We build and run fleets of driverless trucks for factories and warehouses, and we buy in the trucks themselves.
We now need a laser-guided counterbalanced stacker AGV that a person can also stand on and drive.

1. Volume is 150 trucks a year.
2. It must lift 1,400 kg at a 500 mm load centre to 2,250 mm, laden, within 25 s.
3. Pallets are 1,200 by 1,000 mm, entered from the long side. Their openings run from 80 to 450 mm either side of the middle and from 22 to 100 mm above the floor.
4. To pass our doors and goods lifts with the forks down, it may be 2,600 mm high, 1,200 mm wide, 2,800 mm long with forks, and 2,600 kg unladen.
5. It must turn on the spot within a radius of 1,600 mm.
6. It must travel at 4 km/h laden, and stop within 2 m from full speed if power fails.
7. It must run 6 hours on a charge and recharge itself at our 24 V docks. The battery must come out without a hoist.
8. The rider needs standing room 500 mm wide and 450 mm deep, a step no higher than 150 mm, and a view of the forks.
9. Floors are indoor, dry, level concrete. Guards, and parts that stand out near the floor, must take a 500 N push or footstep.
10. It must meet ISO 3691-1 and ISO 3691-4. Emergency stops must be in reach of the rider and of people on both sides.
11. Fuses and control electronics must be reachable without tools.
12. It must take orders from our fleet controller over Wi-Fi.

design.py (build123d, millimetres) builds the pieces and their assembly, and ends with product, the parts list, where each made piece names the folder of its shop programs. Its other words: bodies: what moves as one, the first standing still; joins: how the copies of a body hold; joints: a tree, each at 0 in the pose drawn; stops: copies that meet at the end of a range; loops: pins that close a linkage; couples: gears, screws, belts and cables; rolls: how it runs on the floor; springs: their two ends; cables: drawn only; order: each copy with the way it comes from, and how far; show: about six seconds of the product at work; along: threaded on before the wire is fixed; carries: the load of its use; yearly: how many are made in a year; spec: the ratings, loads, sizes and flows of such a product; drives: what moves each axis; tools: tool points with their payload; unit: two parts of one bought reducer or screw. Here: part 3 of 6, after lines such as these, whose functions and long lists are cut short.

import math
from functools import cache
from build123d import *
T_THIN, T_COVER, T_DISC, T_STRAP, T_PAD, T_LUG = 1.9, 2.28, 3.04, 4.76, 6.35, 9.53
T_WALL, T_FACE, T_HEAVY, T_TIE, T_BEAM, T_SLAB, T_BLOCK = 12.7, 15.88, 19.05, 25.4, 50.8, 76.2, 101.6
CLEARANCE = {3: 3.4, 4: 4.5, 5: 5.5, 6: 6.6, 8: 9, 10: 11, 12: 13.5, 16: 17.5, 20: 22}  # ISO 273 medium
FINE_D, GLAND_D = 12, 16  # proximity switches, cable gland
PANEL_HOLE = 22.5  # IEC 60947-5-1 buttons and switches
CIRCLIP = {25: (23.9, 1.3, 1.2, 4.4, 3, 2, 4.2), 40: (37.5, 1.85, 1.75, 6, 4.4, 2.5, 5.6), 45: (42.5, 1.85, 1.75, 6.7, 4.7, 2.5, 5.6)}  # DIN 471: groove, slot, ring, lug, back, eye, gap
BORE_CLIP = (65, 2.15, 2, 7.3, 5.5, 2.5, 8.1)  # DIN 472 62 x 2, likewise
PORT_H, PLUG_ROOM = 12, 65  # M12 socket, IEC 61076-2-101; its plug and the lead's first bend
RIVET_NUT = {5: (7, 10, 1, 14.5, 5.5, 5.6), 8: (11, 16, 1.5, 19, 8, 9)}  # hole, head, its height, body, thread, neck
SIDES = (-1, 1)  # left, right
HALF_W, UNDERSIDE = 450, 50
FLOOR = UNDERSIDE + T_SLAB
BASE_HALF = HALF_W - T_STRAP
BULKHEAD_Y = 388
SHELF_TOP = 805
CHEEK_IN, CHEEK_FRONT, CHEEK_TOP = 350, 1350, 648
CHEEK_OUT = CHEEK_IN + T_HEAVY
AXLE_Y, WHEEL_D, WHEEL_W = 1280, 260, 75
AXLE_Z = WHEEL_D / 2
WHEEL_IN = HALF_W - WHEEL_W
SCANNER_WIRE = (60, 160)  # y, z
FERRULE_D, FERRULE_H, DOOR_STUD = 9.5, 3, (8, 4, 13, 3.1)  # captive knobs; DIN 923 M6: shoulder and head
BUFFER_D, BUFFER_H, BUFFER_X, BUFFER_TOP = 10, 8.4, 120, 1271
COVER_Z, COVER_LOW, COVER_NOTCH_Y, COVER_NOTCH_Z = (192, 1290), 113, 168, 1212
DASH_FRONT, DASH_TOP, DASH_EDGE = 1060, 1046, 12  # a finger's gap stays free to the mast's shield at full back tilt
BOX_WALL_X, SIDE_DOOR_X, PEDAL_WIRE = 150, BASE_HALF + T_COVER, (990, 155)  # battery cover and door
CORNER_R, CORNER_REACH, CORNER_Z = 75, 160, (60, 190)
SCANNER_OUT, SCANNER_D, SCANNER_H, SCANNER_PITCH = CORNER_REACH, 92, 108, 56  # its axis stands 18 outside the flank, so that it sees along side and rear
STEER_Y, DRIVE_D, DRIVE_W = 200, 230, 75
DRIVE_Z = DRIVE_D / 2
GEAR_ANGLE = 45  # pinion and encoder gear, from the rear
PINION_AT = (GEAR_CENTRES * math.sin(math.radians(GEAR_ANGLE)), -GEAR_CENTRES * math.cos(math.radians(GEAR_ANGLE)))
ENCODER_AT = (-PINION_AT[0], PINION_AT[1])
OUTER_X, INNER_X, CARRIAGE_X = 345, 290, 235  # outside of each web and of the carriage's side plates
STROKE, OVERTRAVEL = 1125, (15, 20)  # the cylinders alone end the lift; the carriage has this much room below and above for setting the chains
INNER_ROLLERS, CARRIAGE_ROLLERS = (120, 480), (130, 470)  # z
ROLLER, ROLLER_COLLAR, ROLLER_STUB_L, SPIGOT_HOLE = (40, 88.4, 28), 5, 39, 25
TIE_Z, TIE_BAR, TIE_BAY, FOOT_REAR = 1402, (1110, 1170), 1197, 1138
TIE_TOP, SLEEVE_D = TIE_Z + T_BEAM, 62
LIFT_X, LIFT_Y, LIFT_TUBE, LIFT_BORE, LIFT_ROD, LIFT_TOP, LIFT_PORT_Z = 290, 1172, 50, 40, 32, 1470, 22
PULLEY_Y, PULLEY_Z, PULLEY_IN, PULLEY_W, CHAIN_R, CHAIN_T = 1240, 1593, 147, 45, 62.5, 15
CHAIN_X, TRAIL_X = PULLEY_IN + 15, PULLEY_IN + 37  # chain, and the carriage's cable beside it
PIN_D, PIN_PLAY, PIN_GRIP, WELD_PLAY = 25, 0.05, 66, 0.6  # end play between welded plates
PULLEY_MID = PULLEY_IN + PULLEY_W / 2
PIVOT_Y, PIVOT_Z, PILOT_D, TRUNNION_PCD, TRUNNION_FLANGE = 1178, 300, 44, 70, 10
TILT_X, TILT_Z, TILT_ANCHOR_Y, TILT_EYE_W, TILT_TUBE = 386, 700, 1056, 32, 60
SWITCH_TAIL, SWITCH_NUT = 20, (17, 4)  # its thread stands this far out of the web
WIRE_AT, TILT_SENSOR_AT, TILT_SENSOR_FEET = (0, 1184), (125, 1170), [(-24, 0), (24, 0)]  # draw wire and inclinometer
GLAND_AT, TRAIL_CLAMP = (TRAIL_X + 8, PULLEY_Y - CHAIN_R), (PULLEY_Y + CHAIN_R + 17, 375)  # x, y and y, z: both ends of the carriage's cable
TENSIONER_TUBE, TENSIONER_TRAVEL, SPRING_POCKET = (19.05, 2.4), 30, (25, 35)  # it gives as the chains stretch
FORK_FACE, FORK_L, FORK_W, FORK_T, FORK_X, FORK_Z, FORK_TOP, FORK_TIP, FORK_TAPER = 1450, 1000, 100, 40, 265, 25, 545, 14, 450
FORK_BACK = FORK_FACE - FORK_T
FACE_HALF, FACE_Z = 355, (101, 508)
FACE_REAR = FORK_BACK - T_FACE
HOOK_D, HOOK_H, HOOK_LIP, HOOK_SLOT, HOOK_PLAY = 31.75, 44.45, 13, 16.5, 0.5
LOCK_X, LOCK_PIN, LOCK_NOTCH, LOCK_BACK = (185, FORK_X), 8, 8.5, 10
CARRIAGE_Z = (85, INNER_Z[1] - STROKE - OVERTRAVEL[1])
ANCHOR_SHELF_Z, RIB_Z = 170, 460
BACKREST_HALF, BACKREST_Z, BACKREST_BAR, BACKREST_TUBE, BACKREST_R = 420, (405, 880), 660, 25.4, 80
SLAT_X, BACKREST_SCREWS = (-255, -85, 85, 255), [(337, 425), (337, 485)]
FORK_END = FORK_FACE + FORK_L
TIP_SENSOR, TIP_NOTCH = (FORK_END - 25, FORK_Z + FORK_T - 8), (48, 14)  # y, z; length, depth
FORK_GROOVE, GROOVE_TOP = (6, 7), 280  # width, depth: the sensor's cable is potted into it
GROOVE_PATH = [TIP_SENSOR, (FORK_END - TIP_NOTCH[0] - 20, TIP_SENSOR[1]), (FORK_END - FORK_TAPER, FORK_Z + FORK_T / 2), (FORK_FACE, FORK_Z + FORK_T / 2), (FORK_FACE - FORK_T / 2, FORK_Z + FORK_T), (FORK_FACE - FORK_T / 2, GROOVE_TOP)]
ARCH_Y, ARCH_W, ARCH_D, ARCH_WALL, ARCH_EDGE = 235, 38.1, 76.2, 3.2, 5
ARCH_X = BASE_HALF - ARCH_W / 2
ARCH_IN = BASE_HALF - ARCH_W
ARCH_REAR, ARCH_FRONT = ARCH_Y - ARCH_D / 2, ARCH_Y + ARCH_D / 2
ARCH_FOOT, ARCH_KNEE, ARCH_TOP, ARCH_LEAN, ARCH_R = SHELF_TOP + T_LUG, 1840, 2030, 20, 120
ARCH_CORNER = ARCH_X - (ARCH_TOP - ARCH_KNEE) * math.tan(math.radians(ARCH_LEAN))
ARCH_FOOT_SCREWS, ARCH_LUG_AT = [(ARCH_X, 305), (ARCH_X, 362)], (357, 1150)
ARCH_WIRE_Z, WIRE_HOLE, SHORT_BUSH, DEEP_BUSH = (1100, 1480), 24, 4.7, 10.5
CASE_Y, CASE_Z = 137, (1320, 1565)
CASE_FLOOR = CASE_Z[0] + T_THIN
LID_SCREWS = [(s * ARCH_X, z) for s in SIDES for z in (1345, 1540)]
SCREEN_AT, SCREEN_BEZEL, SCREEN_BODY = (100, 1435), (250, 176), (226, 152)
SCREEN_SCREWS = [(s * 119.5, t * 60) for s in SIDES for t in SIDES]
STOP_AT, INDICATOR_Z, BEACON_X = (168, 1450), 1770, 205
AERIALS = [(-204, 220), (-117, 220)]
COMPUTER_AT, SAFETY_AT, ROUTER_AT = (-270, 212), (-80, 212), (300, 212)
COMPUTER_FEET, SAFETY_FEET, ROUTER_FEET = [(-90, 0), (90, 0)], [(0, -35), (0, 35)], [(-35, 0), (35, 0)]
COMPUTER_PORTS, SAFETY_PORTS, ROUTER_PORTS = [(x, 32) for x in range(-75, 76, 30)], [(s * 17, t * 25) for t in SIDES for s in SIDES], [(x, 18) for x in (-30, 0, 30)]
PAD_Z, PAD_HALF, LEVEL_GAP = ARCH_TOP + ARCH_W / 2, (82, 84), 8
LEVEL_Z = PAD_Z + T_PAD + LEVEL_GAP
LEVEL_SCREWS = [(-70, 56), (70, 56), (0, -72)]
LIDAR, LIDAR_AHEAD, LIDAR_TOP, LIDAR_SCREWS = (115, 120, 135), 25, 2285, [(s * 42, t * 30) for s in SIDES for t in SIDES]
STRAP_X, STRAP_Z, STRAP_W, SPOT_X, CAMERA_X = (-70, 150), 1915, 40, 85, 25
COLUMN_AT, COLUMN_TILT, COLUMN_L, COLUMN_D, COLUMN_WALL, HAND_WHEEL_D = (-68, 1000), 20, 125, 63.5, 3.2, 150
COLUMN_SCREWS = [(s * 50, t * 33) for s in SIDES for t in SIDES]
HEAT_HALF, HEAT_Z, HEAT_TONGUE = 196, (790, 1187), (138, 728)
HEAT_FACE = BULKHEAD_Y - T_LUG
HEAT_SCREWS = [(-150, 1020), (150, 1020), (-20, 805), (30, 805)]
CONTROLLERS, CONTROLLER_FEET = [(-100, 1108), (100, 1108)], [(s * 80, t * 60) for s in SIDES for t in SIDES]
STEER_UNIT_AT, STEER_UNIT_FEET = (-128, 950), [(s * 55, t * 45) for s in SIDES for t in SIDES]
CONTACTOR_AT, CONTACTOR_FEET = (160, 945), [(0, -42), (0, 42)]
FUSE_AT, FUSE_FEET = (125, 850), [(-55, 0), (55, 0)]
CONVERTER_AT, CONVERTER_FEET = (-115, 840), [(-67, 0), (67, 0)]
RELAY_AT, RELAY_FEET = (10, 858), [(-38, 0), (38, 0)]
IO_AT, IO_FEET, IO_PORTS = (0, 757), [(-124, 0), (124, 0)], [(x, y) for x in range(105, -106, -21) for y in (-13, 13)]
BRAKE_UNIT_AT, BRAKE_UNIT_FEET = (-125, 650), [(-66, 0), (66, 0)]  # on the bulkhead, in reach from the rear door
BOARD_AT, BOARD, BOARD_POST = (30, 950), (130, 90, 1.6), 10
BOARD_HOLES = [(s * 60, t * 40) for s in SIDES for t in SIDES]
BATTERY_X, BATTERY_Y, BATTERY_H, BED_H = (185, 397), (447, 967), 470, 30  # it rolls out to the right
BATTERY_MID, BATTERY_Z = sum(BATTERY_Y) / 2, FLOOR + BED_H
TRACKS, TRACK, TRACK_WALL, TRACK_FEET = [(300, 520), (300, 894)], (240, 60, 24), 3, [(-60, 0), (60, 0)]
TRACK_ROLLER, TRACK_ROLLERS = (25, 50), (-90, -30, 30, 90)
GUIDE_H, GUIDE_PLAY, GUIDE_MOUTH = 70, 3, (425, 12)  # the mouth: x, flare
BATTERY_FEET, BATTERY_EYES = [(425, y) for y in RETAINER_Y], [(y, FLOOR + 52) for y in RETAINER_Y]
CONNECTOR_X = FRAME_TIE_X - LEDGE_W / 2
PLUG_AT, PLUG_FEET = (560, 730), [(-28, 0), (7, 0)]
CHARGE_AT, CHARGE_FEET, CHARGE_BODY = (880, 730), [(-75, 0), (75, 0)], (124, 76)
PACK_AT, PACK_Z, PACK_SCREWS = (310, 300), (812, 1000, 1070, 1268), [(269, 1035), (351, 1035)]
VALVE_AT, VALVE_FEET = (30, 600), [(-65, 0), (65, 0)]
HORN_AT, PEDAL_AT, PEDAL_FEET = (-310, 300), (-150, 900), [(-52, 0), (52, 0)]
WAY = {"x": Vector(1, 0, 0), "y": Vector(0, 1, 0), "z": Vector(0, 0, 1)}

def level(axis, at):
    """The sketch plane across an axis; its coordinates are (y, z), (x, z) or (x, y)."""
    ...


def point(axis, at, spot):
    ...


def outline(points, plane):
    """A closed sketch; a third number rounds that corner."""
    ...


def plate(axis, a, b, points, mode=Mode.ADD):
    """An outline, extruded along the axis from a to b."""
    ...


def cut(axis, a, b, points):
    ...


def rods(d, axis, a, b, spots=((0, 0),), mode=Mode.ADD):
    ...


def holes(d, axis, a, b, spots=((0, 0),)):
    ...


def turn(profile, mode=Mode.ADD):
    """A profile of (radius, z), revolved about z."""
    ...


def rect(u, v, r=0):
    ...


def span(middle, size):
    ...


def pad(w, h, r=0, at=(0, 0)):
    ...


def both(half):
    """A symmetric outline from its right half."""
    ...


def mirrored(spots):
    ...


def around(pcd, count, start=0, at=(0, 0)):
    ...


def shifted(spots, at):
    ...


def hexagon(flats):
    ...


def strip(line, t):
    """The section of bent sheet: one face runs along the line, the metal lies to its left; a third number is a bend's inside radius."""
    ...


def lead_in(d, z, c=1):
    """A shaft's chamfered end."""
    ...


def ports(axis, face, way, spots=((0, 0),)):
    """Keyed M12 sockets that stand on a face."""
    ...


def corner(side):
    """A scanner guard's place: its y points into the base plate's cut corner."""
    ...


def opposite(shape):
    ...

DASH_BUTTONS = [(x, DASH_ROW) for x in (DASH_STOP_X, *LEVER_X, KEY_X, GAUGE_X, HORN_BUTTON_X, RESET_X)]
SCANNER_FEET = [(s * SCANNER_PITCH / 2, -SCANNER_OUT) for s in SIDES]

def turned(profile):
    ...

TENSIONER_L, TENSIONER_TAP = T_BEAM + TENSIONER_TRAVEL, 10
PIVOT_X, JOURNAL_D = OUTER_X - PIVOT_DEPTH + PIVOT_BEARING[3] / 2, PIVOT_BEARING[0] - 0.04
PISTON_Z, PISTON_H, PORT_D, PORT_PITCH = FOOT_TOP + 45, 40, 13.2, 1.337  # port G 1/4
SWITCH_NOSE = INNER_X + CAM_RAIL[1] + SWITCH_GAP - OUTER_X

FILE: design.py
def make_proximity_switch():
    with BuildPart() as part:
        rods(FINE_D, "z", SWITCH_NOSE, SWITCH_TAIL)
        rods(11, "z", SWITCH_TAIL, SWITCH_TAIL + PORT_H)  # keyed M12 plug
        holes(8.2, "z", SWITCH_TAIL + 4, SWITCH_TAIL + PORT_H)
        rods(1.8, "z", SWITCH_TAIL + 4, SWITCH_TAIL + PORT_H, [(4, 0)])
    return part.part


def make_switch_nut():
    with BuildPart() as part:
        plate("z", 0, SWITCH_NUT[1], hexagon(SWITCH_NUT[0]))
        holes(FINE_D, "z", 0, SWITCH_NUT[1])
    return part.part


# ================================================================ carriage, forks and backrest
CARRIAGE_IN = CARRIAGE_X - T_HEAVY
ANCHOR_TOP = ANCHOR_SHELF_Z + T_HEAVY
PALLET_CAMERA_AT, LOAD_SENSOR_AT, CAMERA_FEET = (0, 1366), (110, 1366), [(-15, 0), (15, 0)]


def make_carriage_side():
    heel = CARRIAGE_Z[0] + OVERTRAVEL[0]  # it stands over the stop
    with BuildPart() as part:
        plate("x", *span(0, T_HEAVY), [(AXLE_Y - 42, heel, 4), (AXLE_Y - 15, heel, 6), (AXLE_Y, CARRIAGE_Z[0], 6), (AXLE_Y + 50, CARRIAGE_Z[0], 20), (FACE_REAR - 25, FACE_Z[0] + 20), (FACE_REAR, FACE_Z[0] + 20), (FACE_REAR, FACE_Z[1] - 20),
                                       (FACE_REAR - 25, FACE_Z[1] - 20), (AXLE_Y + 40, CARRIAGE_Z[1], 20), (AXLE_Y - 42, CARRIAGE_Z[1], 4)])
        holes(SPIGOT_HOLE, "x", *span(0, T_HEAVY), [(AXLE_Y, z) for z in CARRIAGE_ROLLERS])
        holes(6, "x", *span(0, T_HEAVY), [TRAIL_CLAMP])
    return part.part


def make_fork_plate():
    y = (FACE_REAR, FORK_BACK)
    with BuildPart() as part:
        plate("y", *y, rect(span(0, 2 * FACE_HALF), FACE_Z, 6))
        cut("y", *y, rect(span(0, 360), (ANCHOR_TOP + 9, FACE_Z[1] - 100), 25))
        for x, z in mirrored([(x, FACE_Z[1]) for x in LOCK_X]):  # open to both faces, so that the hook takes the load and not the pin
            cut("y", *y, pad(LOCK_NOTCH, 2 * HOOK_LIP, 2, (x, z)))
        holes(12, "y", *y, mirrored(BACKREST_SCREWS))
    return part.part


def make_anchor_shelf():
    z = (ANCHOR_SHELF_Z, ANCHOR_TOP)
    with BuildPart() as part:
        plate("z", *z, rect(span(0, 2 * CARRIAGE_IN), (AXLE_Y - 6, FACE_REAR)))
        holes(CLEARANCE[16], "z", *z, mirrored([(CHAIN_X, PULLEY_Y + CHAIN_R)]))
        holes(CLEARANCE[5], "z", *z, shifted(CAMERA_FEET, PALLET_CAMERA_AT) + shifted(CAMERA_FEET, LOAD_SENSOR_AT))
    return part.part


def make_carriage_rib():
    with BuildPart() as part:
        plate("x", *span(0, 2 * CARRIAGE_IN), rect((FACE_REAR - 50.8, FACE_REAR), (RIB_Z, RIB_Z + T_WALL)))
    return part.part


TIP_SCREWS = [(TIP_SENSOR[0] + dy, TIP_SENSOR[1]) for dy in (-14, 14)]
LOCK_TAP = (12, "z", FACE_Z[1] + HOOK_H - HOOK_LIP, FACE_Z[1], [(0, FORK_BACK - LOCK_BACK)])


def tip_taps(side):
    floor = FORK_W / 2 - TIP_NOTCH[1]
    return (3, "x", side * floor, side * (floor - 10), TIP_SCREWS)


def make_right_fork():
    """Forged, with its hooks to ISO 2328 class II A. The tip sensor and its cable lie sunk in the inner side."""
    top, x = FORK_Z + FORK_T, span(0, FORK_W)
    with BuildPart() as part:
        plate("x", *x, [(FORK_BACK, FORK_Z, FORK_T), (FORK_END - FORK_TAPER, FORK_Z, 500), (FORK_END, top - FORK_TIP, 5), (FORK_END, top, 5), (FORK_FACE, top, 20), (FORK_FACE, FORK_TOP, 16), (FORK_BACK, FORK_TOP)])
        for edge, way in ((FACE_Z[1], 1), (FACE_Z[0] - HOOK_PLAY, -1)):
            plate("x", *x, rect((FORK_BACK - HOOK_D, FORK_BACK), (edge - way * HOOK_LIP, edge + way * (HOOK_H - HOOK_LIP))))
            cut("x", *x, rect((FORK_BACK - HOOK_SLOT, FORK_BACK), (edge - way * HOOK_LIP, edge)))
        holes(*LOCK_TAP)
        cut("x", x[0], x[0] + TIP_NOTCH[1], rect((FORK_END - TIP_NOTCH[0], FORK_END), (FORK_Z, top)))
        with BuildSketch(level("x", x[0])):
            with BuildLine():
                Polyline(*GROOVE_PATH[:4])
                RadiusArc(*GROOVE_PATH[3:5], FORK_T / 2)
                Line(*GROOVE_PATH[4:])
                offset(amount=FORK_GROOVE[0] / 2)
            make_face()
        extrude(amount=FORK_GROOVE[1], dir=WAY["x"], mode=Mode.SUBTRACT)
        holes(*tip_taps(-1))
    return part.part


def make_left_fork():
    return opposite(make_right_fork())


def make_fork_lock():
    top = HOOK_H - HOOK_LIP
    with BuildPart() as part:
        rods(LOCK_PIN, "z", -top - 8, 0)
        rods(12, "z", -20, 0)
        plate("z", 0, 9, hexagon(14))
        turn([(0, 9), (5, 9), (5, 18), (12, 23), (12, 30, 3), (0, 30)])
    return part.part


def make_tip_sensor():
    with BuildPart() as part:
        plate("z", 0, 10, pad(40, 12, 2))
        holes(CLEARANCE[3], "z", 0, 10, shifted(TIP_SCREWS, (-TIP_SENSOR[0], -TIP_SENSOR[1])))
    return part.part


def bent_tube(corners, radius, w, d, wall, edge, y):
    """Box tube, bent in the plane across y through the corners (x, z); w lies in that plane."""
    with BuildPart() as part:
        with BuildLine(Plane.XZ.offset(-y)) as path:
            FilletPolyline(*corners, radius=radius)
        with BuildSketch(Plane((corners[0][0], y, corners[0][1]))):
            RectangleRounded(w, d, edge)
            RectangleRounded(w - 2 * wall, d - 2 * wall, edge - wall, mode=Mode.SUBTRACT)
        sweep(path=path.line)
    return part.part


HOOP_PATH, HOOP_WALL, HOOP_EDGE = both([(BACKREST_HALF, BACKREST_Z[0]), (BACKREST_HALF, BACKREST_Z[1])]), 2, 3
HOOP_IN = BACKREST_HALF - BACKREST_TUBE / 2
SLAT_Z = (BACKREST_BAR + BACKREST_TUBE / 2, BACKREST_Z[1] - BACKREST_TUBE / 2)


def make_backrest_hoop():
    return bent_tube(HOOP_PATH, BACKREST_R, BACKREST_TUBE, BACKREST_TUBE, HOOP_WALL, HOOP_EDGE, 0)

def make_backrest_bar():
    with BuildPart() as part:
        plate("x", -HOOP_IN, HOOP_IN, pad(BACKREST_TUBE, BACKREST_TUBE, HOOP_EDGE))
        cut("x", -HOOP_IN, HOOP_IN, pad(BACKREST_TUBE - 2 * HOOP_WALL, BACKREST_TUBE - 2 * HOOP_WALL, HOOP_EDGE - HOOP_WALL))
        holes(4, "z", 0, -BACKREST_TUBE)  # vent
    return part.part


def make_backrest_slat():
    with BuildPart() as part:
        plate("z", *SLAT_Z, pad(BACKREST_TUBE, T_PAD))
    return part.part


def make_backrest_foot():
    """It also keeps the fork from sliding off the plate."""
    low, high = BACKREST_Z[0] + 3, 530
    with BuildPart() as part:
        plate("y", *span(0, T_LUG), [(320, low, 5), (HOOP_IN, low), (HOOP_IN, low + 40), (360, low + 40, 8), (360, high - 40, 8), (HOOP_IN, high - 40), (HOOP_IN, high), (320, high, 12)])
        holes(CLEARANCE[12], "y", *span(0, T_LUG), BACKREST_SCREWS)
    return part.part


# ================================================================ gantry
ARCH_PATH = both([(ARCH_X, ARCH_FOOT), (ARCH_X, ARCH_KNEE), (ARCH_CORNER, ARCH_TOP)])
LAMP_WIRE, LIDAR_WIRE = (CAMERA_X + 30, ARCH_Y), (0, ARCH_TOP)


def make_arch():
    with BuildPart() as part:
        add(bent_tube(ARCH_PATH, ARCH_R, ARCH_W, ARCH_D, ARCH_WALL, ARCH_EDGE, ARCH_Y))
        for s in SIDES:
            holes(WIRE_HOLE, "x", s * ARCH_IN, s * ARCH_X, [(ARCH_Y, z) for z in ARCH_WIRE_Z])
            holes(8, "x", s * ARCH_X, s * BASE_HALF, [(ARCH_Y, INDICATOR_Z)])
        holes(RIVET_NUT[5][0], "y", ARCH_Y, ARCH_FRONT, LID_SCREWS)
        holes(WIRE_HOLE, "y", ARCH_Y, ARCH_FRONT, [LIDAR_WIRE])
        holes(WIRE_HOLE, "z", ARCH_TOP, ARCH_TOP - ARCH_W, [LAMP_WIRE])
        holes(RIVET_NUT[8][0], "y", ARCH_REAR, ARCH_Y, [(BEACON_X, ARCH_TOP)])
    return part.part


def make_arch_side_plate():
    top, case = ARCH_KNEE - 28, CASE_Y - 2
    with BuildPart() as part:
        plate("x", *span(0, T_STRAP), [(COVER_NOTCH_Y + 2, SHELF_TOP + 2, 4), (BULKHEAD_Y - 3, SHELF_TOP + 2, 4), (ARCH_FRONT + 32, CASE_Z[0], 300), (ARCH_FRONT - 6, top, 8), (ARCH_REAR + 6, top, 8),
                                       (ARCH_REAR + 6, CASE_Z[1] + 35, 30), (case, CASE_Z[1] + 3, 4), (case, CASE_Z[0] - 3, 4), (COVER_NOTCH_Y + 2, CASE_Z[0] - 30, 20)])
        holes(PANEL_HOLE, "x", *span(0, T_STRAP), [STOP_AT])
        holes(8, "x", *span(0, T_STRAP), [(ARCH_Y, INDICATOR_Z)])
    return part.part


def make_arch_foot():
    with BuildPart() as part:
        plate("z", *span(0, T_LUG), rect((ARCH_IN, BASE_HALF), (COVER_NOTCH_Y + 14, BULKHEAD_Y - 6)))
        with BuildSketch(level("z", -T_LUG / 2)):
            with Locations(*ARCH_FOOT_SCREWS):
                SlotOverall(CLEARANCE[10] + 6, CLEARANCE[10])
        extrude(amount=T_LUG, mode=Mode.SUBTRACT)
        holes(CLEARANCE[10], "z", *span(0, T_LUG), [(ARCH_X, ARCH_Y)])  # it drains the tube
    return part.part


def make_arch_lug():
    with BuildPart() as part:
        plate("x", *span(0, T_LUG), [(ARCH_FRONT, ARCH_LUG_AT[1] - 30), (ARCH_LUG_AT[0] + 18, ARCH_LUG_AT[1] - 18, 12), (ARCH_LUG_AT[0] + 18, ARCH_LUG_AT[1] + 18, 12), (ARCH_FRONT, ARCH_LUG_AT[1] + 30)])
        holes(CLEARANCE[8] + 1, "x", *span(0, T_LUG), [ARCH_LUG_AT])
    return part.part


CASE_SCREWS = shifted(COMPUTER_FEET, COMPUTER_AT) + shifted(SAFETY_FEET, SAFETY_AT) + shifted(ROUTER_FEET, ROUTER_AT)
AERIAL_HOLE = 6.6  # SMA bulkhead
LID_Y = ARCH_FRONT + RIVET_NUT[5][2]


def make_equipment_box():
    rear = (CASE_Y, CASE_Y + T_THIN)
    with BuildPart() as part:
        plate("x", -BASE_HALF, BASE_HALF, strip([(ARCH_FRONT, CASE_Z[1]), (CASE_Y, CASE_Z[1], T_THIN), (CASE_Y, CASE_Z[0], T_THIN), (ARCH_FRONT, CASE_Z[0])], T_THIN))
        for s in SIDES:
            cut("z", *CASE_Z, rect((s * ARCH_IN, s * BASE_HALF), (ARCH_REAR, ARCH_FRONT)))
        cut("y", *rear, pad(SCREEN_BODY[0] + 1, SCREEN_BODY[1] + 1, 2, SCREEN_AT))
        holes(CLEARANCE[3], "y", *rear, shifted(SCREEN_SCREWS, SCREEN_AT))
        holes(CLEARANCE[4], "z", CASE_Z[0], CASE_FLOOR, CASE_SCREWS)
        holes(AERIAL_HOLE, "z", CASE_Z[1] - T_THIN, CASE_Z[1], AERIALS)
    return part.part


def make_box_lid():
    y = (LID_Y, LID_Y + T_THIN)
    with BuildPart() as part:
        plate("y", *y, rect(span(0, 2 * BASE_HALF - 12), CASE_Z, 5))
        with BuildSketch(level("y", LID_Y)):  # vents
            with Locations((COMPUTER_AT[0], sum(CASE_Z) / 2)), GridLocations(110, 22, 2, 7):
                SlotOverall(90, 6)
        extrude(amount=-T_THIN, mode=Mode.SUBTRACT)
        holes(CLEARANCE[5], "y", *y, LID_SCREWS)
    return part.part


def lidar_plate(screw):
    with BuildPart() as part:
        plate("z", 0, T_PAD, both([(30, -PAD_HALF[1], 12), (PAD_HALF[0] - 20, -55, 12), (PAD_HALF[0], PAD_HALF[1] - 40, 12), (PAD_HALF[0], PAD_HALF[1] - 14, 10)]))
        holes(screw, "z", 0, T_PAD, LEVEL_SCREWS)
    return part.part


def make_lidar_pad():
    return lidar_plate(6)


def make_levelling_plate():
    with BuildPart() as part:
        add(lidar_plate(CLEARANCE[6]))
        holes(CLEARANCE[5], "z", 0, T_PAD, LIDAR_SCREWS)
    return part.part


def make_levelling_spring():
    """As fitted; its free length is 10."""
    return turned(rect((3.2, 8), (0, LEVEL_GAP)))


def make_lamp_strap():
    top = ARCH_TOP - ARCH_W / 2
    with BuildPart() as part:
        plate("y", *span(0, STRAP_W), strip([(STRAP_X[0], top), (STRAP_X[0], STRAP_Z, 6), (STRAP_X[1], STRAP_Z, 6), (STRAP_X[1], top)], T_STRAP))
        holes(CLEARANCE[8], "z", STRAP_Z, STRAP_Z + T_STRAP, [(SPOT_X, 0)])
        holes(CLEARANCE[5], "z", STRAP_Z, STRAP_Z + T_STRAP, shifted(CAMERA_FEET, (CAMERA_X, 0)))
    return part.part


LIDAR_TAPS, LIDAR_PORT = (5, "z", 0, 10, LIDAR_SCREWS), (0, 20)
LIDAR_H = LIDAR_TOP - LEVEL_Z - T_PAD


def make_lidar_body():
    with BuildPart() as part:
        plate("z", 0, LIDAR[2], pad(*LIDAR[:2], 22))
        fillet(part.edges().group_by(Axis.Z)[0], 3)
        for s in SIDES:  # cooling ribs
            for z in (30, 50, 70, 90):
                cut("x", s * (LIDAR[0] / 2 - 2), s * LIDAR[0], pad(60, 6, 2, (0, z)))
        ports("y", LIDAR[1] / 2, 1, [LIDAR_PORT])
        holes(*LIDAR_TAPS)
    return part.part


def make_lidar_head():
    with BuildPart() as part:
        plate("z", LIDAR[2], LIDAR[2] + 28, pad(*LIDAR[:2], 22))
        fillet(part.edges().group_by(Axis.Z)[-1], 9)
        add(Pos(0, -10) * turned([(0, LIDAR[2]), (40, LIDAR[2]), (40, LIDAR[2] + 36), (34, LIDAR[2] + 40), (34, LIDAR_H, 7), (0, LIDAR_H)]))
    return part.part


CAMERA_TAPS, CAMERA_H, CAMERA_D, LENS_Z = (5, "z", 0, 10, CAMERA_FEET), 46, 44, 25
HUB_PORTS = [(s * 11, t * 11) for t in SIDES for s in SIDES]


def make_camera():
    with BuildPart() as part:
        plate("y", *span(0, CAMERA_D), rect(span(0, 46), (0, CAMERA_H), 4))
        rods(28, "y", CAMERA_D / 2, 29, [(0, LENS_Z)])
        holes(20, "y", 27, 29, [(0, LENS_Z)])
        ports("y", -CAMERA_D / 2, -1, [(0, LENS_Z)])
        holes(*CAMERA_TAPS)
    return part.part


def make_load_sensor():
    with BuildPart() as part:
        plate("y", *span(0, CAMERA_D), rect(span(0, 44), (0, CAMERA_H), 3))
        ports("z", CAMERA_H, 1, HUB_PORTS)
        rods(12, "y", CAMERA_D / 2, 25, [(-9, 32), (9, 32)])
        holes(*CAMERA_TAPS)
    return part.part


SPOT_D, SPOT_DROP, SPOT_AIM, SPOT_STUD = 104, 88, 15, (8, "z", 0, 18, [(0, 0)])
SPOT_BARREL = Location((0, 0, -SPOT_DROP), (90 + SPOT_AIM, 0, 0))  # it shines on the floor behind the truck


def make_spot_lamp():
    with BuildPart() as part:
        add(SPOT_BARREL * turned([(0, -38), (30, -38, 8), (SPOT_D / 2, -5, 20), (SPOT_D / 2, 32, 2), (SPOT_D / 2 - 5, 32), (SPOT_D / 2 - 5, 28), (0, 28)]))
        plate("x", *span(0, 22), [(-14, 0), (14, 0), (18, -SPOT_DROP + 40), (-14, -SPOT_DROP + 40)])
        rods(*SPOT_STUD)
    return part.part


def make_spot_lens():
    with BuildPart() as part:
        add(SPOT_BARREL * turned([(0, 28), (SPOT_D / 2 - 5, 28), (SPOT_D / 2 - 5, 33, 3), (25, 39, 60), (0, 39)]))
    return part.part


SOUNDER_STUD, INDICATOR_STUD = (8, "z", 0, -21), (8, "z", 0, -9)


def make_beacon():
    return turned([(0, SOUNDER_STUD[3]), (4, SOUNDER_STUD[3]), (4, 0), (19, 0), (44, 14, 6), (48, 46, 3), (40, 46), (38, 40), (22, 40), (20, 62, 12), (0, 62)])


def make_indicator():
    return turned([(0, INDICATOR_STUD[3]), (4, INDICATOR_STUD[3]), (4, 0), (24, 0), (24, 6), (21, 6), (19, 20, 11), (0, 20)])


AERIAL_H, SMA_D, SMA_PITCH = 135, 6.35, 0.706


def make_aerial():
    return turned([(0, -12), (SMA_D / 2, -12), (SMA_D / 2, 0), (6.5, 0), (6.5, 24), (4.5, 30), (3.5, AERIAL_H, 3), (0, AERIAL_H)])


def make_aerial_nut():
    with BuildPart() as part:
        plate("z", 0, 3, hexagon(10))
        holes(SMA_D, "z", 0, 3)
    return part.part


SCREEN_TAPS, SCREEN_T, SCREEN_BACK, SCREEN_PORT = (3, "z", 0, 6, SCREEN_SCREWS), 8, 34, (0, 30)


def make_touchscreen():
    with BuildPart() as part:
        plate("z", 0, SCREEN_T, pad(*SCREEN_BEZEL, 6))
        plate("z", -SCREEN_BACK, 0, pad(*SCREEN_BODY, 3))
        ports("z", -SCREEN_BACK, -1, [SCREEN_PORT])
        cut("z", SCREEN_T - 1, SCREEN_T, pad(SCREEN_BEZEL[0] - 10, SCREEN_BEZEL[1] - 10, 3))
        holes(*SCREEN_TAPS)
    return part.part


def make_screen_glass():
    with BuildPart() as part:
        plate("z", SCREEN_T - 1, SCREEN_T, pad(SCREEN_BEZEL[0] - 13, SCREEN_BEZEL[1] - 13, 3))
    return part.part


COMPUTER, SAFETY, ROUTER = (220, 100, 70), (68, 100, 70), (100, 70, 45)


def module(size, feet, sockets, ribs=0):
    """A boxed unit that stands on z = 0, with its sockets on top and ribs behind them."""
    with BuildPart() as part:
        plate("z", 0, size[2], pad(*size[:2], 3))
        if ribs:
            with BuildSketch(Plane.XY.offset(size[2])):
                with Locations((0, -0.2 * size[1])), GridLocations(size[0] / (ribs + 1), 0, ribs, 1):
                    Rectangle(5, 0.7 * size[1])
            extrude(amount=-10, mode=Mode.SUBTRACT)
        ports("z", size[2], 1, sockets)
        holes(4, "z", 0, 10, feet)
    return part.part


def make_navigation_computer():
    return module(COMPUTER, COMPUTER_FEET, COMPUTER_PORTS, 17)


def make_safety_controller():
    return module(SAFETY, SAFETY_FEET, SAFETY_PORTS)


def make_router():
    return module(ROUTER, ROUTER_FEET, ROUTER_PORTS)


SCANNER_TAPS = (6, "z", 0, 12, shifted(SCANNER_FEET, (0, SCANNER_OUT)))


def make_scanner():
    with BuildPart() as part:
        plate("z", 0, 58, both([(SCANNER_D / 2, -SCANNER_D / 2, SCANNER_D / 2 - 1), (SCANNER_D / 2, SCANNER_D / 2, 6)]))
        turn([(0, 58), (33, 58), (42, SCANNER_H - 10), (44, SCANNER_H - 10), (44, SCANNER_H, 3), (0, SCANNER_H)])
        plate("z", 58, SCANNER_H - 2, rect(span(0, 40), (20, SCANNER_D / 2), 3))
        ports("y", SCANNER_D / 2, 1, [(0, SCANNER_WIRE[1] - CORNER_Z[0] - T_PAD)])
        holes(*SCANNER_TAPS)
    return part.part


# ================================================================ controls
BUTTON_D, BUTTON_PITCH, BUTTON_NECK, BUTTON_NUT = 22, 1.5, 13, 6


def button_body(profile):
    """A 22 mm panel unit: the panel's face is z = 0."""
    return turned([(0, -BUTTON_NECK), (BUTTON_D / 2, -BUTTON_NECK), (BUTTON_D / 2, 0), *profile])


def make_stop_body():
    return button_body([(14.75, 0), (14.75, 11, 1.2), (0, 11)])


def make_stop_head():
    return turned([(0, 11), (9, 11), (9, 20), (20, 20, 1.5), (20, 39, 9), (0, 39)])


def make_button_nut():
    with BuildPart() as part:
        rods(29, "z", 0, BUTTON_NUT)
        holes(3, "z", 0, BUTTON_NUT, around(29, 12))
        holes(BUTTON_D, "z", 0, BUTTON_NUT)
    return part.part


def make_stop_contacts():
    with BuildPart() as part:
        plate("z", -BUTTON_NECK - 6, -BUTTON_NECK, pad(29.5, 29.5, 2))
        plate("z", -47, -BUTTON_NECK - 6, pad(20, 38))
    return part.part


def make_key_switch():
    with BuildPart() as part:
        add(button_body([(14.75, 0), (14.75, 11, 1.2), (9, 11), (9, 18), (0, 18)]))
        plate("x", *span(0, 2.5), rect(span(0, 22), (17, 42), 6))
    return part.part


def make_push_button():
    return button_body([(14.75, 0), (14.75, 11, 1.2), (12, 11), (12, 9), (11.5, 9), (11.5, 10.5, 1), (0, 10.5)])


def make_charge_gauge():
    return button_body([(28, 0), (28, 14, 3), (23, 14), (23, 12), (0, 12)])


def make_lever():
    return button_body([(24, 0), (24, 6, 2), (19, 8), (19, 14), (14, 16), (14, 22), (6, 28), (5, 40), (14, 50, 8), (13, 68, 9), (0, 68)])


SENSOR_GRUB_Z, SENSOR_FLANGE, HAND_SHAFT, HAND_HUB = -25, 4, 16, (14, 40)
SENSOR_TAPS = [(5, "x", s * (COLUMN_D / 2 - COLUMN_WALL), s * 18, [(0, SENSOR_GRUB_Z)]) for s in SIDES]
HAND_TAP = (6, "z", HAND_HUB[1] - 0.5, HAND_HUB[1] - 18, [(0, 0)])


def make_column_tube():
    """Its top is z = 0; the foot is cut to the column's tilt."""
    with BuildPart() as part:
        rods(COLUMN_D, "z", -COLUMN_L - COLUMN_D / 2, 0)
        holes(COLUMN_D - 2 * COLUMN_WALL, "z", -COLUMN_L - COLUMN_D / 2, 0)
        split(bisect_by=Plane((0, 0, -COLUMN_L), z_dir=WAY["z"].rotate(Axis.X, -COLUMN_TILT)))
        holes(CLEARANCE[5], "x", -COLUMN_D, COLUMN_D, [(0, SENSOR_GRUB_Z)])
    return part.part


def make_column_flange():
    with BuildPart() as part:
        plate("z", 0, T_STRAP, pad(124, 88, 10))
        holes(44, "z", 0, T_STRAP)
        holes(CLEARANCE[6], "z", 0, T_STRAP, COLUMN_SCREWS)
    return part.part


def make_steering_sensor():
    with BuildPart() as part:
        rods(COLUMN_D - 2 * COLUMN_WALL - 0.2, "z", -55, 0)
        rods(COLUMN_D, "z", 0, SENSOR_FLANGE)
        holes(HAND_SHAFT + 4.05, "z", -16, SENSOR_FLANGE)
        for tap in SENSOR_TAPS:
            holes(*tap)
    return part.part


def hand_seat(mode):
    plate("z", HAND_HUB[0], HAND_HUB[1] - (0.5 if mode == Mode.ADD else 0), pad(HAND_SHAFT - 3, HAND_SHAFT - 3, 2), mode)


def make_sensor_shaft():
    with BuildPart() as part:
        rods(HAND_SHAFT + 4, "z", -15.9, HAND_HUB[0])
        hand_seat(Mode.ADD)
        holes(*HAND_TAP)
    return part.part


def make_hand_wheel():
    rim, dish = HAND_WHEEL_D / 2 - 12, HAND_HUB[1] + 12
    with BuildPart() as part:
        turn([(0, HAND_HUB[0]), (24, HAND_HUB[0], 3), (32, HAND_HUB[1], 3), (0, HAND_HUB[1])])
        with Locations((0, 0, dish)):
            Torus(rim, 12)
        for angle in (90, 210, 330):
            spoke = Plane.XZ.rotated((0, 0, angle))
            extrude(outline([(18, HAND_HUB[1] - 16), (rim, dish - 5), (rim, dish + 4), (18, HAND_HUB[1] - 4)], spoke), amount=8, both=True)
        knob = turned([(0, 0), (6, 0), (6, 20), (17, 30, 6), (16, 48, 10), (0, 48)])  # spinner knob
        add(Pos(*around(2 * rim - 40, 1, 330)[0], dish - 9) * knob)
        hand_seat(Mode.SUBTRACT)
    return part.part


def make_door_buffer():
    """Drawn free: the knobs squeeze it against the drive plate or the hood."""
    return turned([(0, 0), (BUFFER_D / 2, 0), (BUFFER_D / 2 - 1, BUFFER_H, 1), (0, BUFFER_H)])


def make_door_knob():
    with BuildPart() as part:
        turn([(0, -14), (3, -14), (3, FERRULE_H), (16, FERRULE_H), (16, FERRULE_H + 10, 2), (0, FERRULE_H + 10)])
        holes(5, "z", FERRULE_H, FERRULE_H + 10, around(34, 10))
    return part.part


def make_lid_knob():
    """It holds the equipment box's lid, and turns by hand."""
    with BuildPart() as part:
        turn([(0, -20), (2.5, -20), (2.5, 0), (12.5, 0), (12.5, 12, 2), (0, 12)])
        holes(4, "z", 0, 12, around(27, 10))
    return part.part


def make_knob_ferrule():
    """Pressed into the door, it keeps the knob there, and a spring in it lifts the thread clear."""
    return turned([(3.1, 0.1 - T_THIN), (FERRULE_D / 2 + 0.02, 0.1 - T_THIN), (FERRULE_D / 2 + 0.02, 0), (7, 0), (7, FERRULE_H), (3.1, FERRULE_H)])


def make_door_stud():
    shoulder, long, head, high = DOOR_STUD
    with BuildPart() as part:
        turn([(0, -9), (3, -9), (3, 0), (shoulder / 2, 0), (shoulder / 2, long), (head / 2, long), *lead_in(head, long + high, 0.8), (0, long + high)])
        cut("z", long + high / 2, long + high, pad(1.6, head))
    return part.part


# ================================================================ electrics and hydraulics: most stand on z = 0
FOOT_T, POST_D, POST_H = 8, 16, 12
CONTROLLER_H, CONTROLLER_POSTS = 55, [(x, -45) for x in (-52, -26, 0, 26, 52)]  # B+, B-, U, V, W
STEER_UNIT_H, CONTACTOR_H, FUSE_H, CONVERTER_H, RELAY_H, IO_H, BRAKE_UNIT_H = 42, 70, 22, 70, 60, 26, 45
FUSE_STUDS, SMALL_POST_D = [(x, -14) for x in range(-34, 35, 17)], 10  # brakes out, control out, steering out, steering in, charger in
BRAKE_UNIT_PLUGS = [(x, 28) for x in range(-45, 46, 15)]  # battery minus, controller, traction brake, fuse, stop loop, both wheel brakes
TOW_BUTTON, TOW_SOCKET = (-28, -15), (22, -15)
RELAY_TERMINALS = [(x, y) for y in (-17, 17) for x in (-21, -7, 7, 21)]  # a plug of four poles each
CONTACTOR_POSTS, FUSE_POSTS, STEER_UNIT_POSTS = [(-16, 0), (16, 0)], [(-30, 12), (30, 12)], [(x, -32) for x in range(-34, 35, 17)]  # the last: B+, B-, U, V, W


def footed(foot, body, high, feet, posts=(), socket=None, post_d=POST_D):
    with BuildPart() as part:
        plate("z", 0, FOOT_T, pad(*foot, 4))
        plate("z", FOOT_T, high, pad(*body, 5))
        fillet(part.edges().group_by(Axis.Z)[-1], 2)
        if posts:
            rods(post_d, "z", high, high + POST_H, posts)
        if socket:
            plate("z", high, high + POST_H, pad(52, 22, 3, socket))
        holes(CLEARANCE[6], "z", 0, FOOT_T, feet)
    return part.part


def make_motor_controller():
    return footed((180, 140), (140, 132), CONTROLLER_H, CONTROLLER_FEET, CONTROLLER_POSTS, (0, 40))


def make_steering_controller():
    return footed((130, 110), (92, 104), STEER_UNIT_H, STEER_UNIT_FEET, STEER_UNIT_POSTS, (0, 30), SMALL_POST_D)


def make_contactor():
    return footed((60, 100), (58, 64), CONTACTOR_H, CONTACTOR_FEET, CONTACTOR_POSTS)


def make_fuse_holder():
    with BuildPart() as part:
        add(footed((128, 56), (90, 52), FUSE_H, FUSE_FEET, FUSE_POSTS))
        rods(7, "z", FUSE_H, FUSE_H + POST_H, FUSE_STUDS)
    return part.part


def make_tilt_sensor():
    with BuildPart() as part:
        add(footed((62, 36), (32, 32), 30, TILT_SENSOR_FEET))
        ports("z", 30, 1)
    return part.part


def make_converter():
    return footed((150, 86), (114, 82), CONVERTER_H, CONVERTER_FEET, socket=(0, 15))


def make_safety_inputs():
    with BuildPart() as part:
        add(footed((264, 56), (232, 52), IO_H, IO_FEET))
        ports("z", IO_H, 1, IO_PORTS)
    return part.part


def make_safety_relay():
    with BuildPart() as part:
        add(footed((92, 56), (60, 52), RELAY_H, RELAY_FEET))
        for spot in RELAY_TERMINALS:
            plate("z", RELAY_H, RELAY_H + POST_H, pad(13, 10, 1, spot))
    return part.part


def make_brake_unit():
    """It feeds the three brakes. With the key off, its tow button frees them, from the truck's battery or from one plugged into its socket."""
    top = BRAKE_UNIT_H + POST_H
    with BuildPart() as part:
        add(footed((150, 90), (114, 86), BRAKE_UNIT_H, BRAKE_UNIT_FEET))
        for spot in BRAKE_UNIT_PLUGS:
            plate("z", BRAKE_UNIT_H, top, pad(13, 10, 1, spot))
        rods(29, "z", BRAKE_UNIT_H, top, [TOW_BUTTON])
        holes(23, "z", top - 3, top, [TOW_BUTTON])
        plate("z", BRAKE_UNIT_H, top, pad(40, 20, 2, TOW_SOCKET))
        cut("z", BRAKE_UNIT_H, top, shifted([(-17, -7), (17, -7), (17, 7), (-12, 7), (-17, 2)], TOW_SOCKET))  # its cut corner keys the plug
    return part.part


def make_foot_switch():
    with BuildPart() as part:
        plate("z", 0, FOOT_T, pad(122, 92, 8))
        plate("x", -42, 42, [(-42, FOOT_T), (42, FOOT_T), (42, 34, 5), (-42, 16, 4)])
        holes(CLEARANCE[6], "z", 0, FOOT_T, PEDAL_FEET)
    return part.part


HEAT_UNITS = [*[p for at in CONTROLLERS for p in shifted(CONTROLLER_FEET, at)], *shifted(STEER_UNIT_FEET, STEER_UNIT_AT), *shifted(CONTACTOR_FEET, CONTACTOR_AT), *shifted(FUSE_FEET, FUSE_AT), *shifted(CONVERTER_FEET, CONVERTER_AT),
              *shifted(RELAY_FEET, RELAY_AT), *shifted(IO_FEET, IO_AT)]


def make_heat_plate():
    y = (HEAT_FACE, BULKHEAD_Y)
    with BuildPart() as part:
        plate("y", *y, both([(*HEAT_TONGUE, 8), (HEAT_TONGUE[0], HEAT_Z[0], 8), (HEAT_HALF, HEAT_Z[0], 8), (HEAT_HALF, HEAT_Z[1], 8)]))
        holes(6, "y", *y, HEAT_UNITS)
        holes(3, "y", *y, shifted(BOARD_HOLES, BOARD_AT))
        holes(CLEARANCE[8], "y", *y, HEAT_SCREWS)
    return part.part


def make_output_board():
    with BuildPart() as part:
        plate("z", 0, BOARD[2], pad(*BOARD[:2]))
        holes(3.2, "z", 0, BOARD[2], BOARD_HOLES)
    return part.part


STUD_L = {3: 6, 6: 10}


def standoff(d, length, flats):
    with BuildPart() as part:
        plate("z", 0, length, hexagon(flats))
        rods(d, "z", -STUD_L[d], 0)
        holes(d, "z", length, length - 2.5 * d)
    return part.part


BATTERY_TOP, BATTERY_TAPS = BATTERY_Z + BATTERY_H, (10, "x", BATTERY_X[1], BATTERY_X[1] - 20, BATTERY_EYES)
BATTERY_POSTS, BMS_GLAND = [(260, 748), (310, 748)], (350, 770)  # plus, minus; the bus lead


def make_battery():
    """Its cells are sealed: they need neither water nor venting."""
    face, grip = BATTERY_X[1], BATTERY_Z + 300
    with BuildPart() as part:
        plate("z", BATTERY_Z, BATTERY_TOP, rect(BATTERY_X, BATTERY_Y, 6))
        chamfer(part.edges().group_by(Axis.Z)[0], 3)
        cut("z", BATTERY_TOP - 3, BATTERY_TOP, rect((BATTERY_X[0] + 5, face - 5), (BATTERY_Y[0] + 5, BATTERY_Y[1] - 5), 3))
        rods(28, "z", BATTERY_TOP - 3, BATTERY_TOP + POST_H, BATTERY_POSTS)  # glands of its leads
        rods(15, "z", BATTERY_TOP - 3, BATTERY_TOP + POST_H, [BMS_GLAND])
        plate("z", *span(grip, 16), strip([(face, BATTERY_MID - 75), (face + 44, BATTERY_MID - 75, 10), (face + 44, BATTERY_MID + 75, 10), (face, BATTERY_MID + 75)], 10))  # handle
        holes(*BATTERY_TAPS)
    return part.part


TRACK_AXLES = [(x, BED_H - TRACK_ROLLER[0] / 2) for x in TRACK_ROLLERS]


def make_roller_track():
    long, wide, high = TRACK
    with BuildPart() as part:
        plate("x", *span(0, long), strip([(-wide / 2, high), (-wide / 2, 0, 2), (wide / 2, 0, 2), (wide / 2, high)], TRACK_WALL))
        rods(8, "y", *span(0, wide), TRACK_AXLES)
        holes(CLEARANCE[8], "z", 0, TRACK_WALL, TRACK_FEET)
    return part.part


def make_track_roller():
    return turned(rect((4.05, TRACK_ROLLER[0] / 2), span(0, TRACK_ROLLER[1])))


PLUG, PLUG_POLES, PLUG_NOSE = (92, 70, 33), 35, 25  # each half; the poles' pitch
DETENT_D, DETENT_H, DETENT_BACK = 6, 0.7, 8  # the round rib that keeps the halves together


def plug_nose(mode, play=0):
    """The nose's cut corner keys it."""
    end, half, (low, high) = PLUG[0] / 2, PLUG[1] / 2 - 4 + play, span(PLUG[2] / 2, PLUG[2] - 8 + 2 * play)
    plate("x", end - PLUG_NOSE, end, [(-half, low), (half, low), (half, high), (8 - half, high), (-half, high - 8)], mode)
    rods(DETENT_D + 2 * play, "y", 10 - half, half - 10, [(end - PLUG_NOSE + DETENT_BACK, high - play + DETENT_H - DETENT_D / 2)], mode)


def make_battery_socket():
    with BuildPart() as part:
        plate("z", 0, PLUG[2], pad(*PLUG[:2], 3))
        plug_nose(Mode.SUBTRACT, 0.2)
        holes(CLEARANCE[6], "z", 0, PLUG[2], PLUG_FEET)
    return part.part


def make_battery_plug():
    """The battery's half; a pull on its handle isolates the truck."""
    end = 1.5 * PLUG[0]
    with BuildPart() as part:
        plate("z", 0.5, PLUG[2], pad(*PLUG[:2], 3, (PLUG[0], 0)))
        plug_nose(Mode.ADD)
        plate("z", PLUG[2], PLUG[2] + 8, rect((end - 40, end + 48), span(0, 88), 12))
        cut("z", PLUG[2], PLUG[2] + 8, rect((end + 2, end + 34), span(0, 72), 8))
    return part.part


CHARGE_T, CHARGE_NECK = SIDE_DOOR_X + 14 - CONNECTOR_X, 12


def make_charging_block():
    with BuildPart() as part:
        plate("z", 0, FOOT_T, pad(180, CHARGE_BODY[1], 8))
        plate("z", FOOT_T, CHARGE_T, pad(*CHARGE_BODY, 8))
        rods(36, "z", -CHARGE_NECK, 0)
        holes(CLEARANCE[6], "z", 0, FOOT_T, CHARGE_FEET)
    return part.part


def make_charging_pad():
    with BuildPart() as part:
        plate("z", CHARGE_T, CHARGE_T + 3, pad(110, 22, 5))
    return part.part


HORN_STUD = (8, "z", 0, -12, [(0, 0)])


def make_horn():
    with BuildPart() as part:
        turn([(0, 0), (20, 0), (20, 22), (45, 28), (45, 38, 2), (36, 40), (36, 48, 2), (0, 48)])
        rods(*HORN_STUD)
    return part.part


PACK_TAPS = (10, "y", BULKHEAD_Y - PACK_AT[1], BULKHEAD_Y - PACK_AT[1] - 22, shifted(PACK_SCREWS, (-PACK_AT[0], 0)))
PACK_PORTS, PACK_PORT_X = [(-45, 1035), (-15, 1035)], -72  # pressure, return: y, z
PUMP_POSTS = [(-24, z) for z in (1130, 1110, 1090)]


def make_power_unit():
    """Tank below, manifold, motor on top; the gear pump hangs in the oil."""
    with BuildPart() as part:
        plate("z", PACK_Z[0], PACK_Z[1], rect(span(0, 160), (-115, 78), 25))
        fillet(part.edges().group_by(Axis.Z)[0], 12)
        cut("z", PACK_Z[0] + 5, PACK_Z[1] - 3, rect(span(0, 154), (-112, 75), 24))
        rods(36, "z", PACK_Z[1], PACK_Z[1] + 26, [(-40, -90)])  # filler and breather
        holes(8, "z", PACK_Z[1] - 3, PACK_Z[1] + 26, [(-40, -90)])
        plate("z", PACK_Z[1] - 80, PACK_Z[1], pad(66, 76, 14))
        rods(16, "z", PACK_Z[0] + 30, PACK_Z[1] - 80)
        rods(56, "z", PACK_Z[0] + 10, PACK_Z[0] + 32)  # suction strainer
        plate("z", PACK_Z[1], PACK_Z[2], rect(span(0, 130), (-66, BULKHEAD_Y - PACK_AT[1]), 4))
        rods(20, "x", -60, PACK_PORT_X, PACK_PORTS)
        rods(24, "y", -60, -92, [(20, 1035)])  # relief valve
        turn([(0, PACK_Z[2]), (60, PACK_Z[2]), (64, PACK_Z[2] + 12), (64, PACK_Z[2] + 30), (61, PACK_Z[2] + 30), (61, PACK_Z[3] - 45), (64, PACK_Z[3] - 45), (64, PACK_Z[3], 8), (0, PACK_Z[3])])
        with BuildSketch(Plane.XY.offset(PACK_Z[3] - 38)):
            with PolarLocations(64, 16):
                Rectangle(14, 10)
        extrude(amount=24, mode=Mode.SUBTRACT)
        rods(14, "x", -50, PACK_PORT_X, PUMP_POSTS)
        holes(*PACK_TAPS)
    return part.part


VALVE, COIL_X, COIL_H, VALVE_PORTS = (170, 90, 48), (-60, -20, 20, 60), 62, (-50, -17, 17, 50)
RELIEF_X, PRESSURE_X, PRESSURE_L = 73, -73, 45
PRESSURE_TAP = (PORT_D, "y", VALVE[1] / 2, VALVE[1] / 2 - 13, [(PRESSURE_X, 24)])


def make_valve_block():
    """Lowering, load holding and two tilt valves, and the lift's own relief valve; its y points down."""
    with BuildPart() as part:
        plate("z", 0, VALVE[2], pad(*VALVE[:2], 2))
        rods(36, "y", -VALVE[1] / 2, -VALVE[1] / 2 - COIL_H, [(x, 24) for x in COIL_X])
        rods(18, "y", VALVE[1] / 2, VALVE[1] / 2 + 16, [(x, 24) for x in VALVE_PORTS])
        for s in SIDES:
            rods(18, "x", s * VALVE[0] / 2, s * (VALVE[0] / 2 + 16), [(y, 24) for y in (-24, 24)])
        plate("y", VALVE[1] / 2, VALVE[1] / 2 + 32, shifted(hexagon(19), (RELIEF_X, 24)))
        holes(*PRESSURE_TAP)
        holes(CLEARANCE[8], "z", 0, VALVE[2], VALVE_FEET)
    return part.part


def make_pressure_sensor():
    """It weighs the load by the lift cylinders' pressure."""
    with BuildPart() as part:
        rods(PORT_D, "z", -11, 0)
        plate("z", 0, 10, hexagon(19))
        rods(18, "z", 10, PRESSURE_L)
        ports("z", PRESSURE_L, 1)
    return part.part


# ================================================================ fasteners
CAP_HEAD, BUTTON_HEAD = {3: 5.5, 4: 7, 5: 8.5, 6: 10, 8: 13, 10: 16, 12: 18}, {5: (9.5, 2.75), 6: (10.5, 3.3)}
SOCKET, HEX_HEAD, NUT = {3: 2.5, 4: 3, 5: 4, 6: 5, 8: 6, 10: 8, 12: 10}, {12: (18, 7.5), 20: (30, 12.5)}, {8: (13, 6.8), 16: (24, 14.8), 20: (30, 18)}


@cache
def fastener(standard, d, length):
    with BuildPart() as part:
        if standard in ("ISO4032", "ISO7040"):
            top = NUT[d][1] + (0.3 * d if standard == "ISO7040" else 0)
            plate("z", 0, NUT[d][1], hexagon(NUT[d][0]))
            rods(0.94 * NUT[d][0], "z", 0, top)
            holes(d, "z", 0, top)
        else:
            rods(d, "z", -length, 0)
        if standard == "ISO4762":
            turn([(0, 0), (CAP_HEAD[d] / 2, 0), *lead_in(CAP_HEAD[d], d, d / 10), (0, d)])
            cut("z", 0.45 * d, d, hexagon(SOCKET[d]))
        if standard == "ISO7380":
            head, high = BUTTON_HEAD[d]
            turn([(0, 0), (head / 2, 0), (head / 2, high, 0.85 * high), (0, high)])
            cut("z", 0.4 * high, high, hexagon(SOCKET[d] - 1))
        if standard == "ISO4017":
            plate("z", 0, HEX_HEAD[d][1], hexagon(HEX_HEAD[d][0]))
        if standard == "ISO4026":
            cut("z", -0.4 * length, 0, hexagon(d / 2))
    return part.part


def circlip(d):
    floor, _, t, lug, back, eye, gap = CIRCLIP[d]
    inner, across = floor / 2, gap / 2 + eye
    with BuildPart() as part:
        with BuildSketch() as ring:
            with Locations((0, 0.2 * back)):
                Circle(inner + 0.8 * back)
            with Locations(*mirrored([(across, -0.6 * inner)])):
                Rectangle(2 * eye, inner + lug, align=(Align.CENTER, Align.MAX))
            Circle(inner + lug, mode=Mode.INTERSECT)
            Circle(inner, mode=Mode.SUBTRACT)
            Rectangle(gap, inner + 2 * lug, align=(Align.CENTER, Align.MAX), mode=Mode.SUBTRACT)
            fillet(ring.vertices(), 0.15 * back)
        extrude(amount=t)
        holes(eye, "z", 0, t, mirrored([(across, -math.sqrt((inner + lug - eye) ** 2 - across**2))]))
    return part.part

def make_bore_circlip():
    floor, _, t, lug, back, eye, gap = BORE_CLIP
    outer, reach, across = floor / 2, floor / 2 - lug + eye, gap / 2 + eye
    swing = math.asin(across / reach)
    with BuildPart() as part:
        with BuildSketch() as ring:
            Circle(outer + back)
            with Locations((0, -0.2 * back)):
                Circle(outer - 0.8 * back, mode=Mode.SUBTRACT)
            with Locations(Rot(0, 0, math.degrees(swing)) * Pos(-gap / 4, -outer)):
                Rectangle(2 * eye + gap / 2, 2 * lug)
            mirror(about=Plane.YZ)
            Circle(outer, mode=Mode.INTERSECT)
            Rectangle(gap, floor, align=(Align.CENTER, Align.MAX), mode=Mode.SUBTRACT)
            fillet(ring.vertices(), 0.2 * back)
        extrude(amount=t)
        holes(eye, "z", 0, t, mirrored([(across, -reach * math.cos(swing))]))
    return part.part


# ================================================================ places
def seat(at, way, x_dir=None):
    return Plane(at, x_dir=x_dir, z_dir=way).location


def seats(axis, at, sign, spots):
    """Places on a face across the axis, with z standing out of it."""
    return [seat(point(axis, at, spot), WAY[axis] * sign) for spot in spots]


def flanks(x, spots, outward=1):
    """The same on both sides of the truck, left first."""
    return [place for s in SIDES for place in seats("x", s * x, s * outward, spots)]


def pair(x, y=0, z=0):
    return [Pos(s * x, y, z) for s in SIDES]


def turned_over(y=0, z=0):
    """A flat piece that lies on the right, and upside down on the left."""
    return [Location((0, y, z), (0, 180, 0)), Pos(0, y, z)]


def facing(x, y, angle=0):
    """An upright piece that stands on the right, and turned about on the left."""
    return [Location((-x, y, 0), (0, 0, angle + 180)), Location((x, y, 0), (0, 0, angle))]


def under(z):
    return Location((0, 0, z), (180, 0, 0))


def on(places, others):
    return [a * b for a in places for b in others]


def lifted(places, z):
    return on(places, [Pos(0, 0, z)])


def on_heat_plate(at, face=HEAT_FACE):
    return seat((at[0], face, at[1]), (0, -1, 0), (1, 0, 0))


HERE, STEER = Location(), Pos(0, STEER_Y, 0)
GUARDS = [corner(s) for s in SIDES]
HUBS = flanks(WHEEL_IN, [(AXLE_Y, AXLE_Z)])
STUBS = flanks(CHEEK_OUT, [(AXLE_Y, AXLE_Z)])
DRIVE_WHEEL = seat((0, STEER_Y, DRIVE_Z), (1, 0, 0), (0, 0, -1))
PINION_AXIS = STEER * Location((*PINION_AT, 0), (0, 0, 90 + GEAR_ANGLE))
ENCODER_AXIS = STEER * Location((*ENCODER_AT, 0), (0, 0, 270 - GEAR_ANGLE))
LIFTS = facing(LIFT_X, LIFT_Y)
INNER_STUBS, CARRIAGE_STUBS = flanks(INNER_X, [(AXLE_Y, z) for z in INNER_ROLLERS]), flanks(CARRIAGE_X, [(AXLE_Y, z) for z in CARRIAGE_ROLLERS])
ROLLERS = INNER_STUBS + CARRIAGE_STUBS
PULLEYS = flanks(PULLEY_IN, [(PULLEY_Y, PULLEY_Z)])
PINS = flanks(PULLEY_MID - PIN_GRIP / 2, [(PULLEY_Y, PULLEY_Z)]) + flanks(CHEEK_IN, [(TILT_ANCHOR_Y, TILT_Z)])
TILT_STUBS, TILTS = flanks(OUTER_X, [(AXLE_Y, TILT_Z)]), pair(TILT_X, TILT_ANCHOR_Y, TILT_Z)
TRUNNIONS = [seat((s * CHEEK_OUT, PIVOT_Y, PIVOT_Z), (-s, 0, 0), (0, 1, 0)) for s in SIDES]
REAR_ANCHORS, FRONT_ANCHORS = pair(CHAIN_X, PULLEY_Y - CHAIN_R, TIE_TOP), pair(CHAIN_X, PULLEY_Y + CHAIN_R, ANCHOR_TOP)
ANCHORS, ANCHOR_UNDERSIDES = REAR_ANCHORS + FRONT_ANCHORS, on(REAR_ANCHORS, [under(-T_BEAM)]) + on(FRONT_ANCHORS, [under(-T_HEAVY)])
TENSIONER = Pos(*GLAND_AT, TIE_Z - TENSIONER_TRAVEL)
TENSIONER_ENDS = on([TENSIONER], [Pos(0, 0, TENSIONER_L), under(0)])
PIVOTS = lifted(TRUNNIONS, CHEEK_OUT - PIVOT_X)
FORKS, TIP_SENSOR_X = pair(FORK_X), FORK_X - FORK_W / 2 + TIP_NOTCH[1]
TIP_SENSORS = [seat((s * TIP_SENSOR_X, *TIP_SENSOR), (-s, 0, 0), (0, 1, 0)) for s in SIDES]
COLUMN_FOOT = Pos(*COLUMN_AT, DASH_TOP)
COLUMN = COLUMN_FOOT * Location((0, 0, T_STRAP), (COLUMN_TILT, 0, 0)) * Pos(0, 0, COLUMN_L)
SCREEN = seat((SCREEN_AT[0], CASE_Y, SCREEN_AT[1]), (0, -1, 0), (1, 0, 0))
LEVEL, STRAP = Pos(0, ARCH_Y + LIDAR_AHEAD, LEVEL_Z), Pos(0, ARCH_Y, 0)
POST_STOPS = [seat((s * HALF_W, *STOP_AT), (s, 0, 0), (0, 1, 0)) for s in SIDES]
DASH_SEATS = [Pos(*spot, DASH_TOP) for spot in DASH_BUTTONS]  # stop, two levers, key, gauge, horn, reset
BOARD_SEAT = on_heat_plate(BOARD_AT)
BOARD_POSTS = on([BOARD_SEAT], seats("z", 0, 1, BOARD_HOLES))
CHARGER, PLUG_SEAT = [seat((CONNECTOR_X, *at), (1, 0, 0), (0, 1, 0)) for at in (CHARGE_AT, PLUG_AT)]
GUIDES = [Location((0, y + s * GUIDE_PLAY, FLOOR + GUIDE_H / 2), (90 + 90 * s, 0, 0)) for s, y in zip(SIDES, BATTERY_Y)]
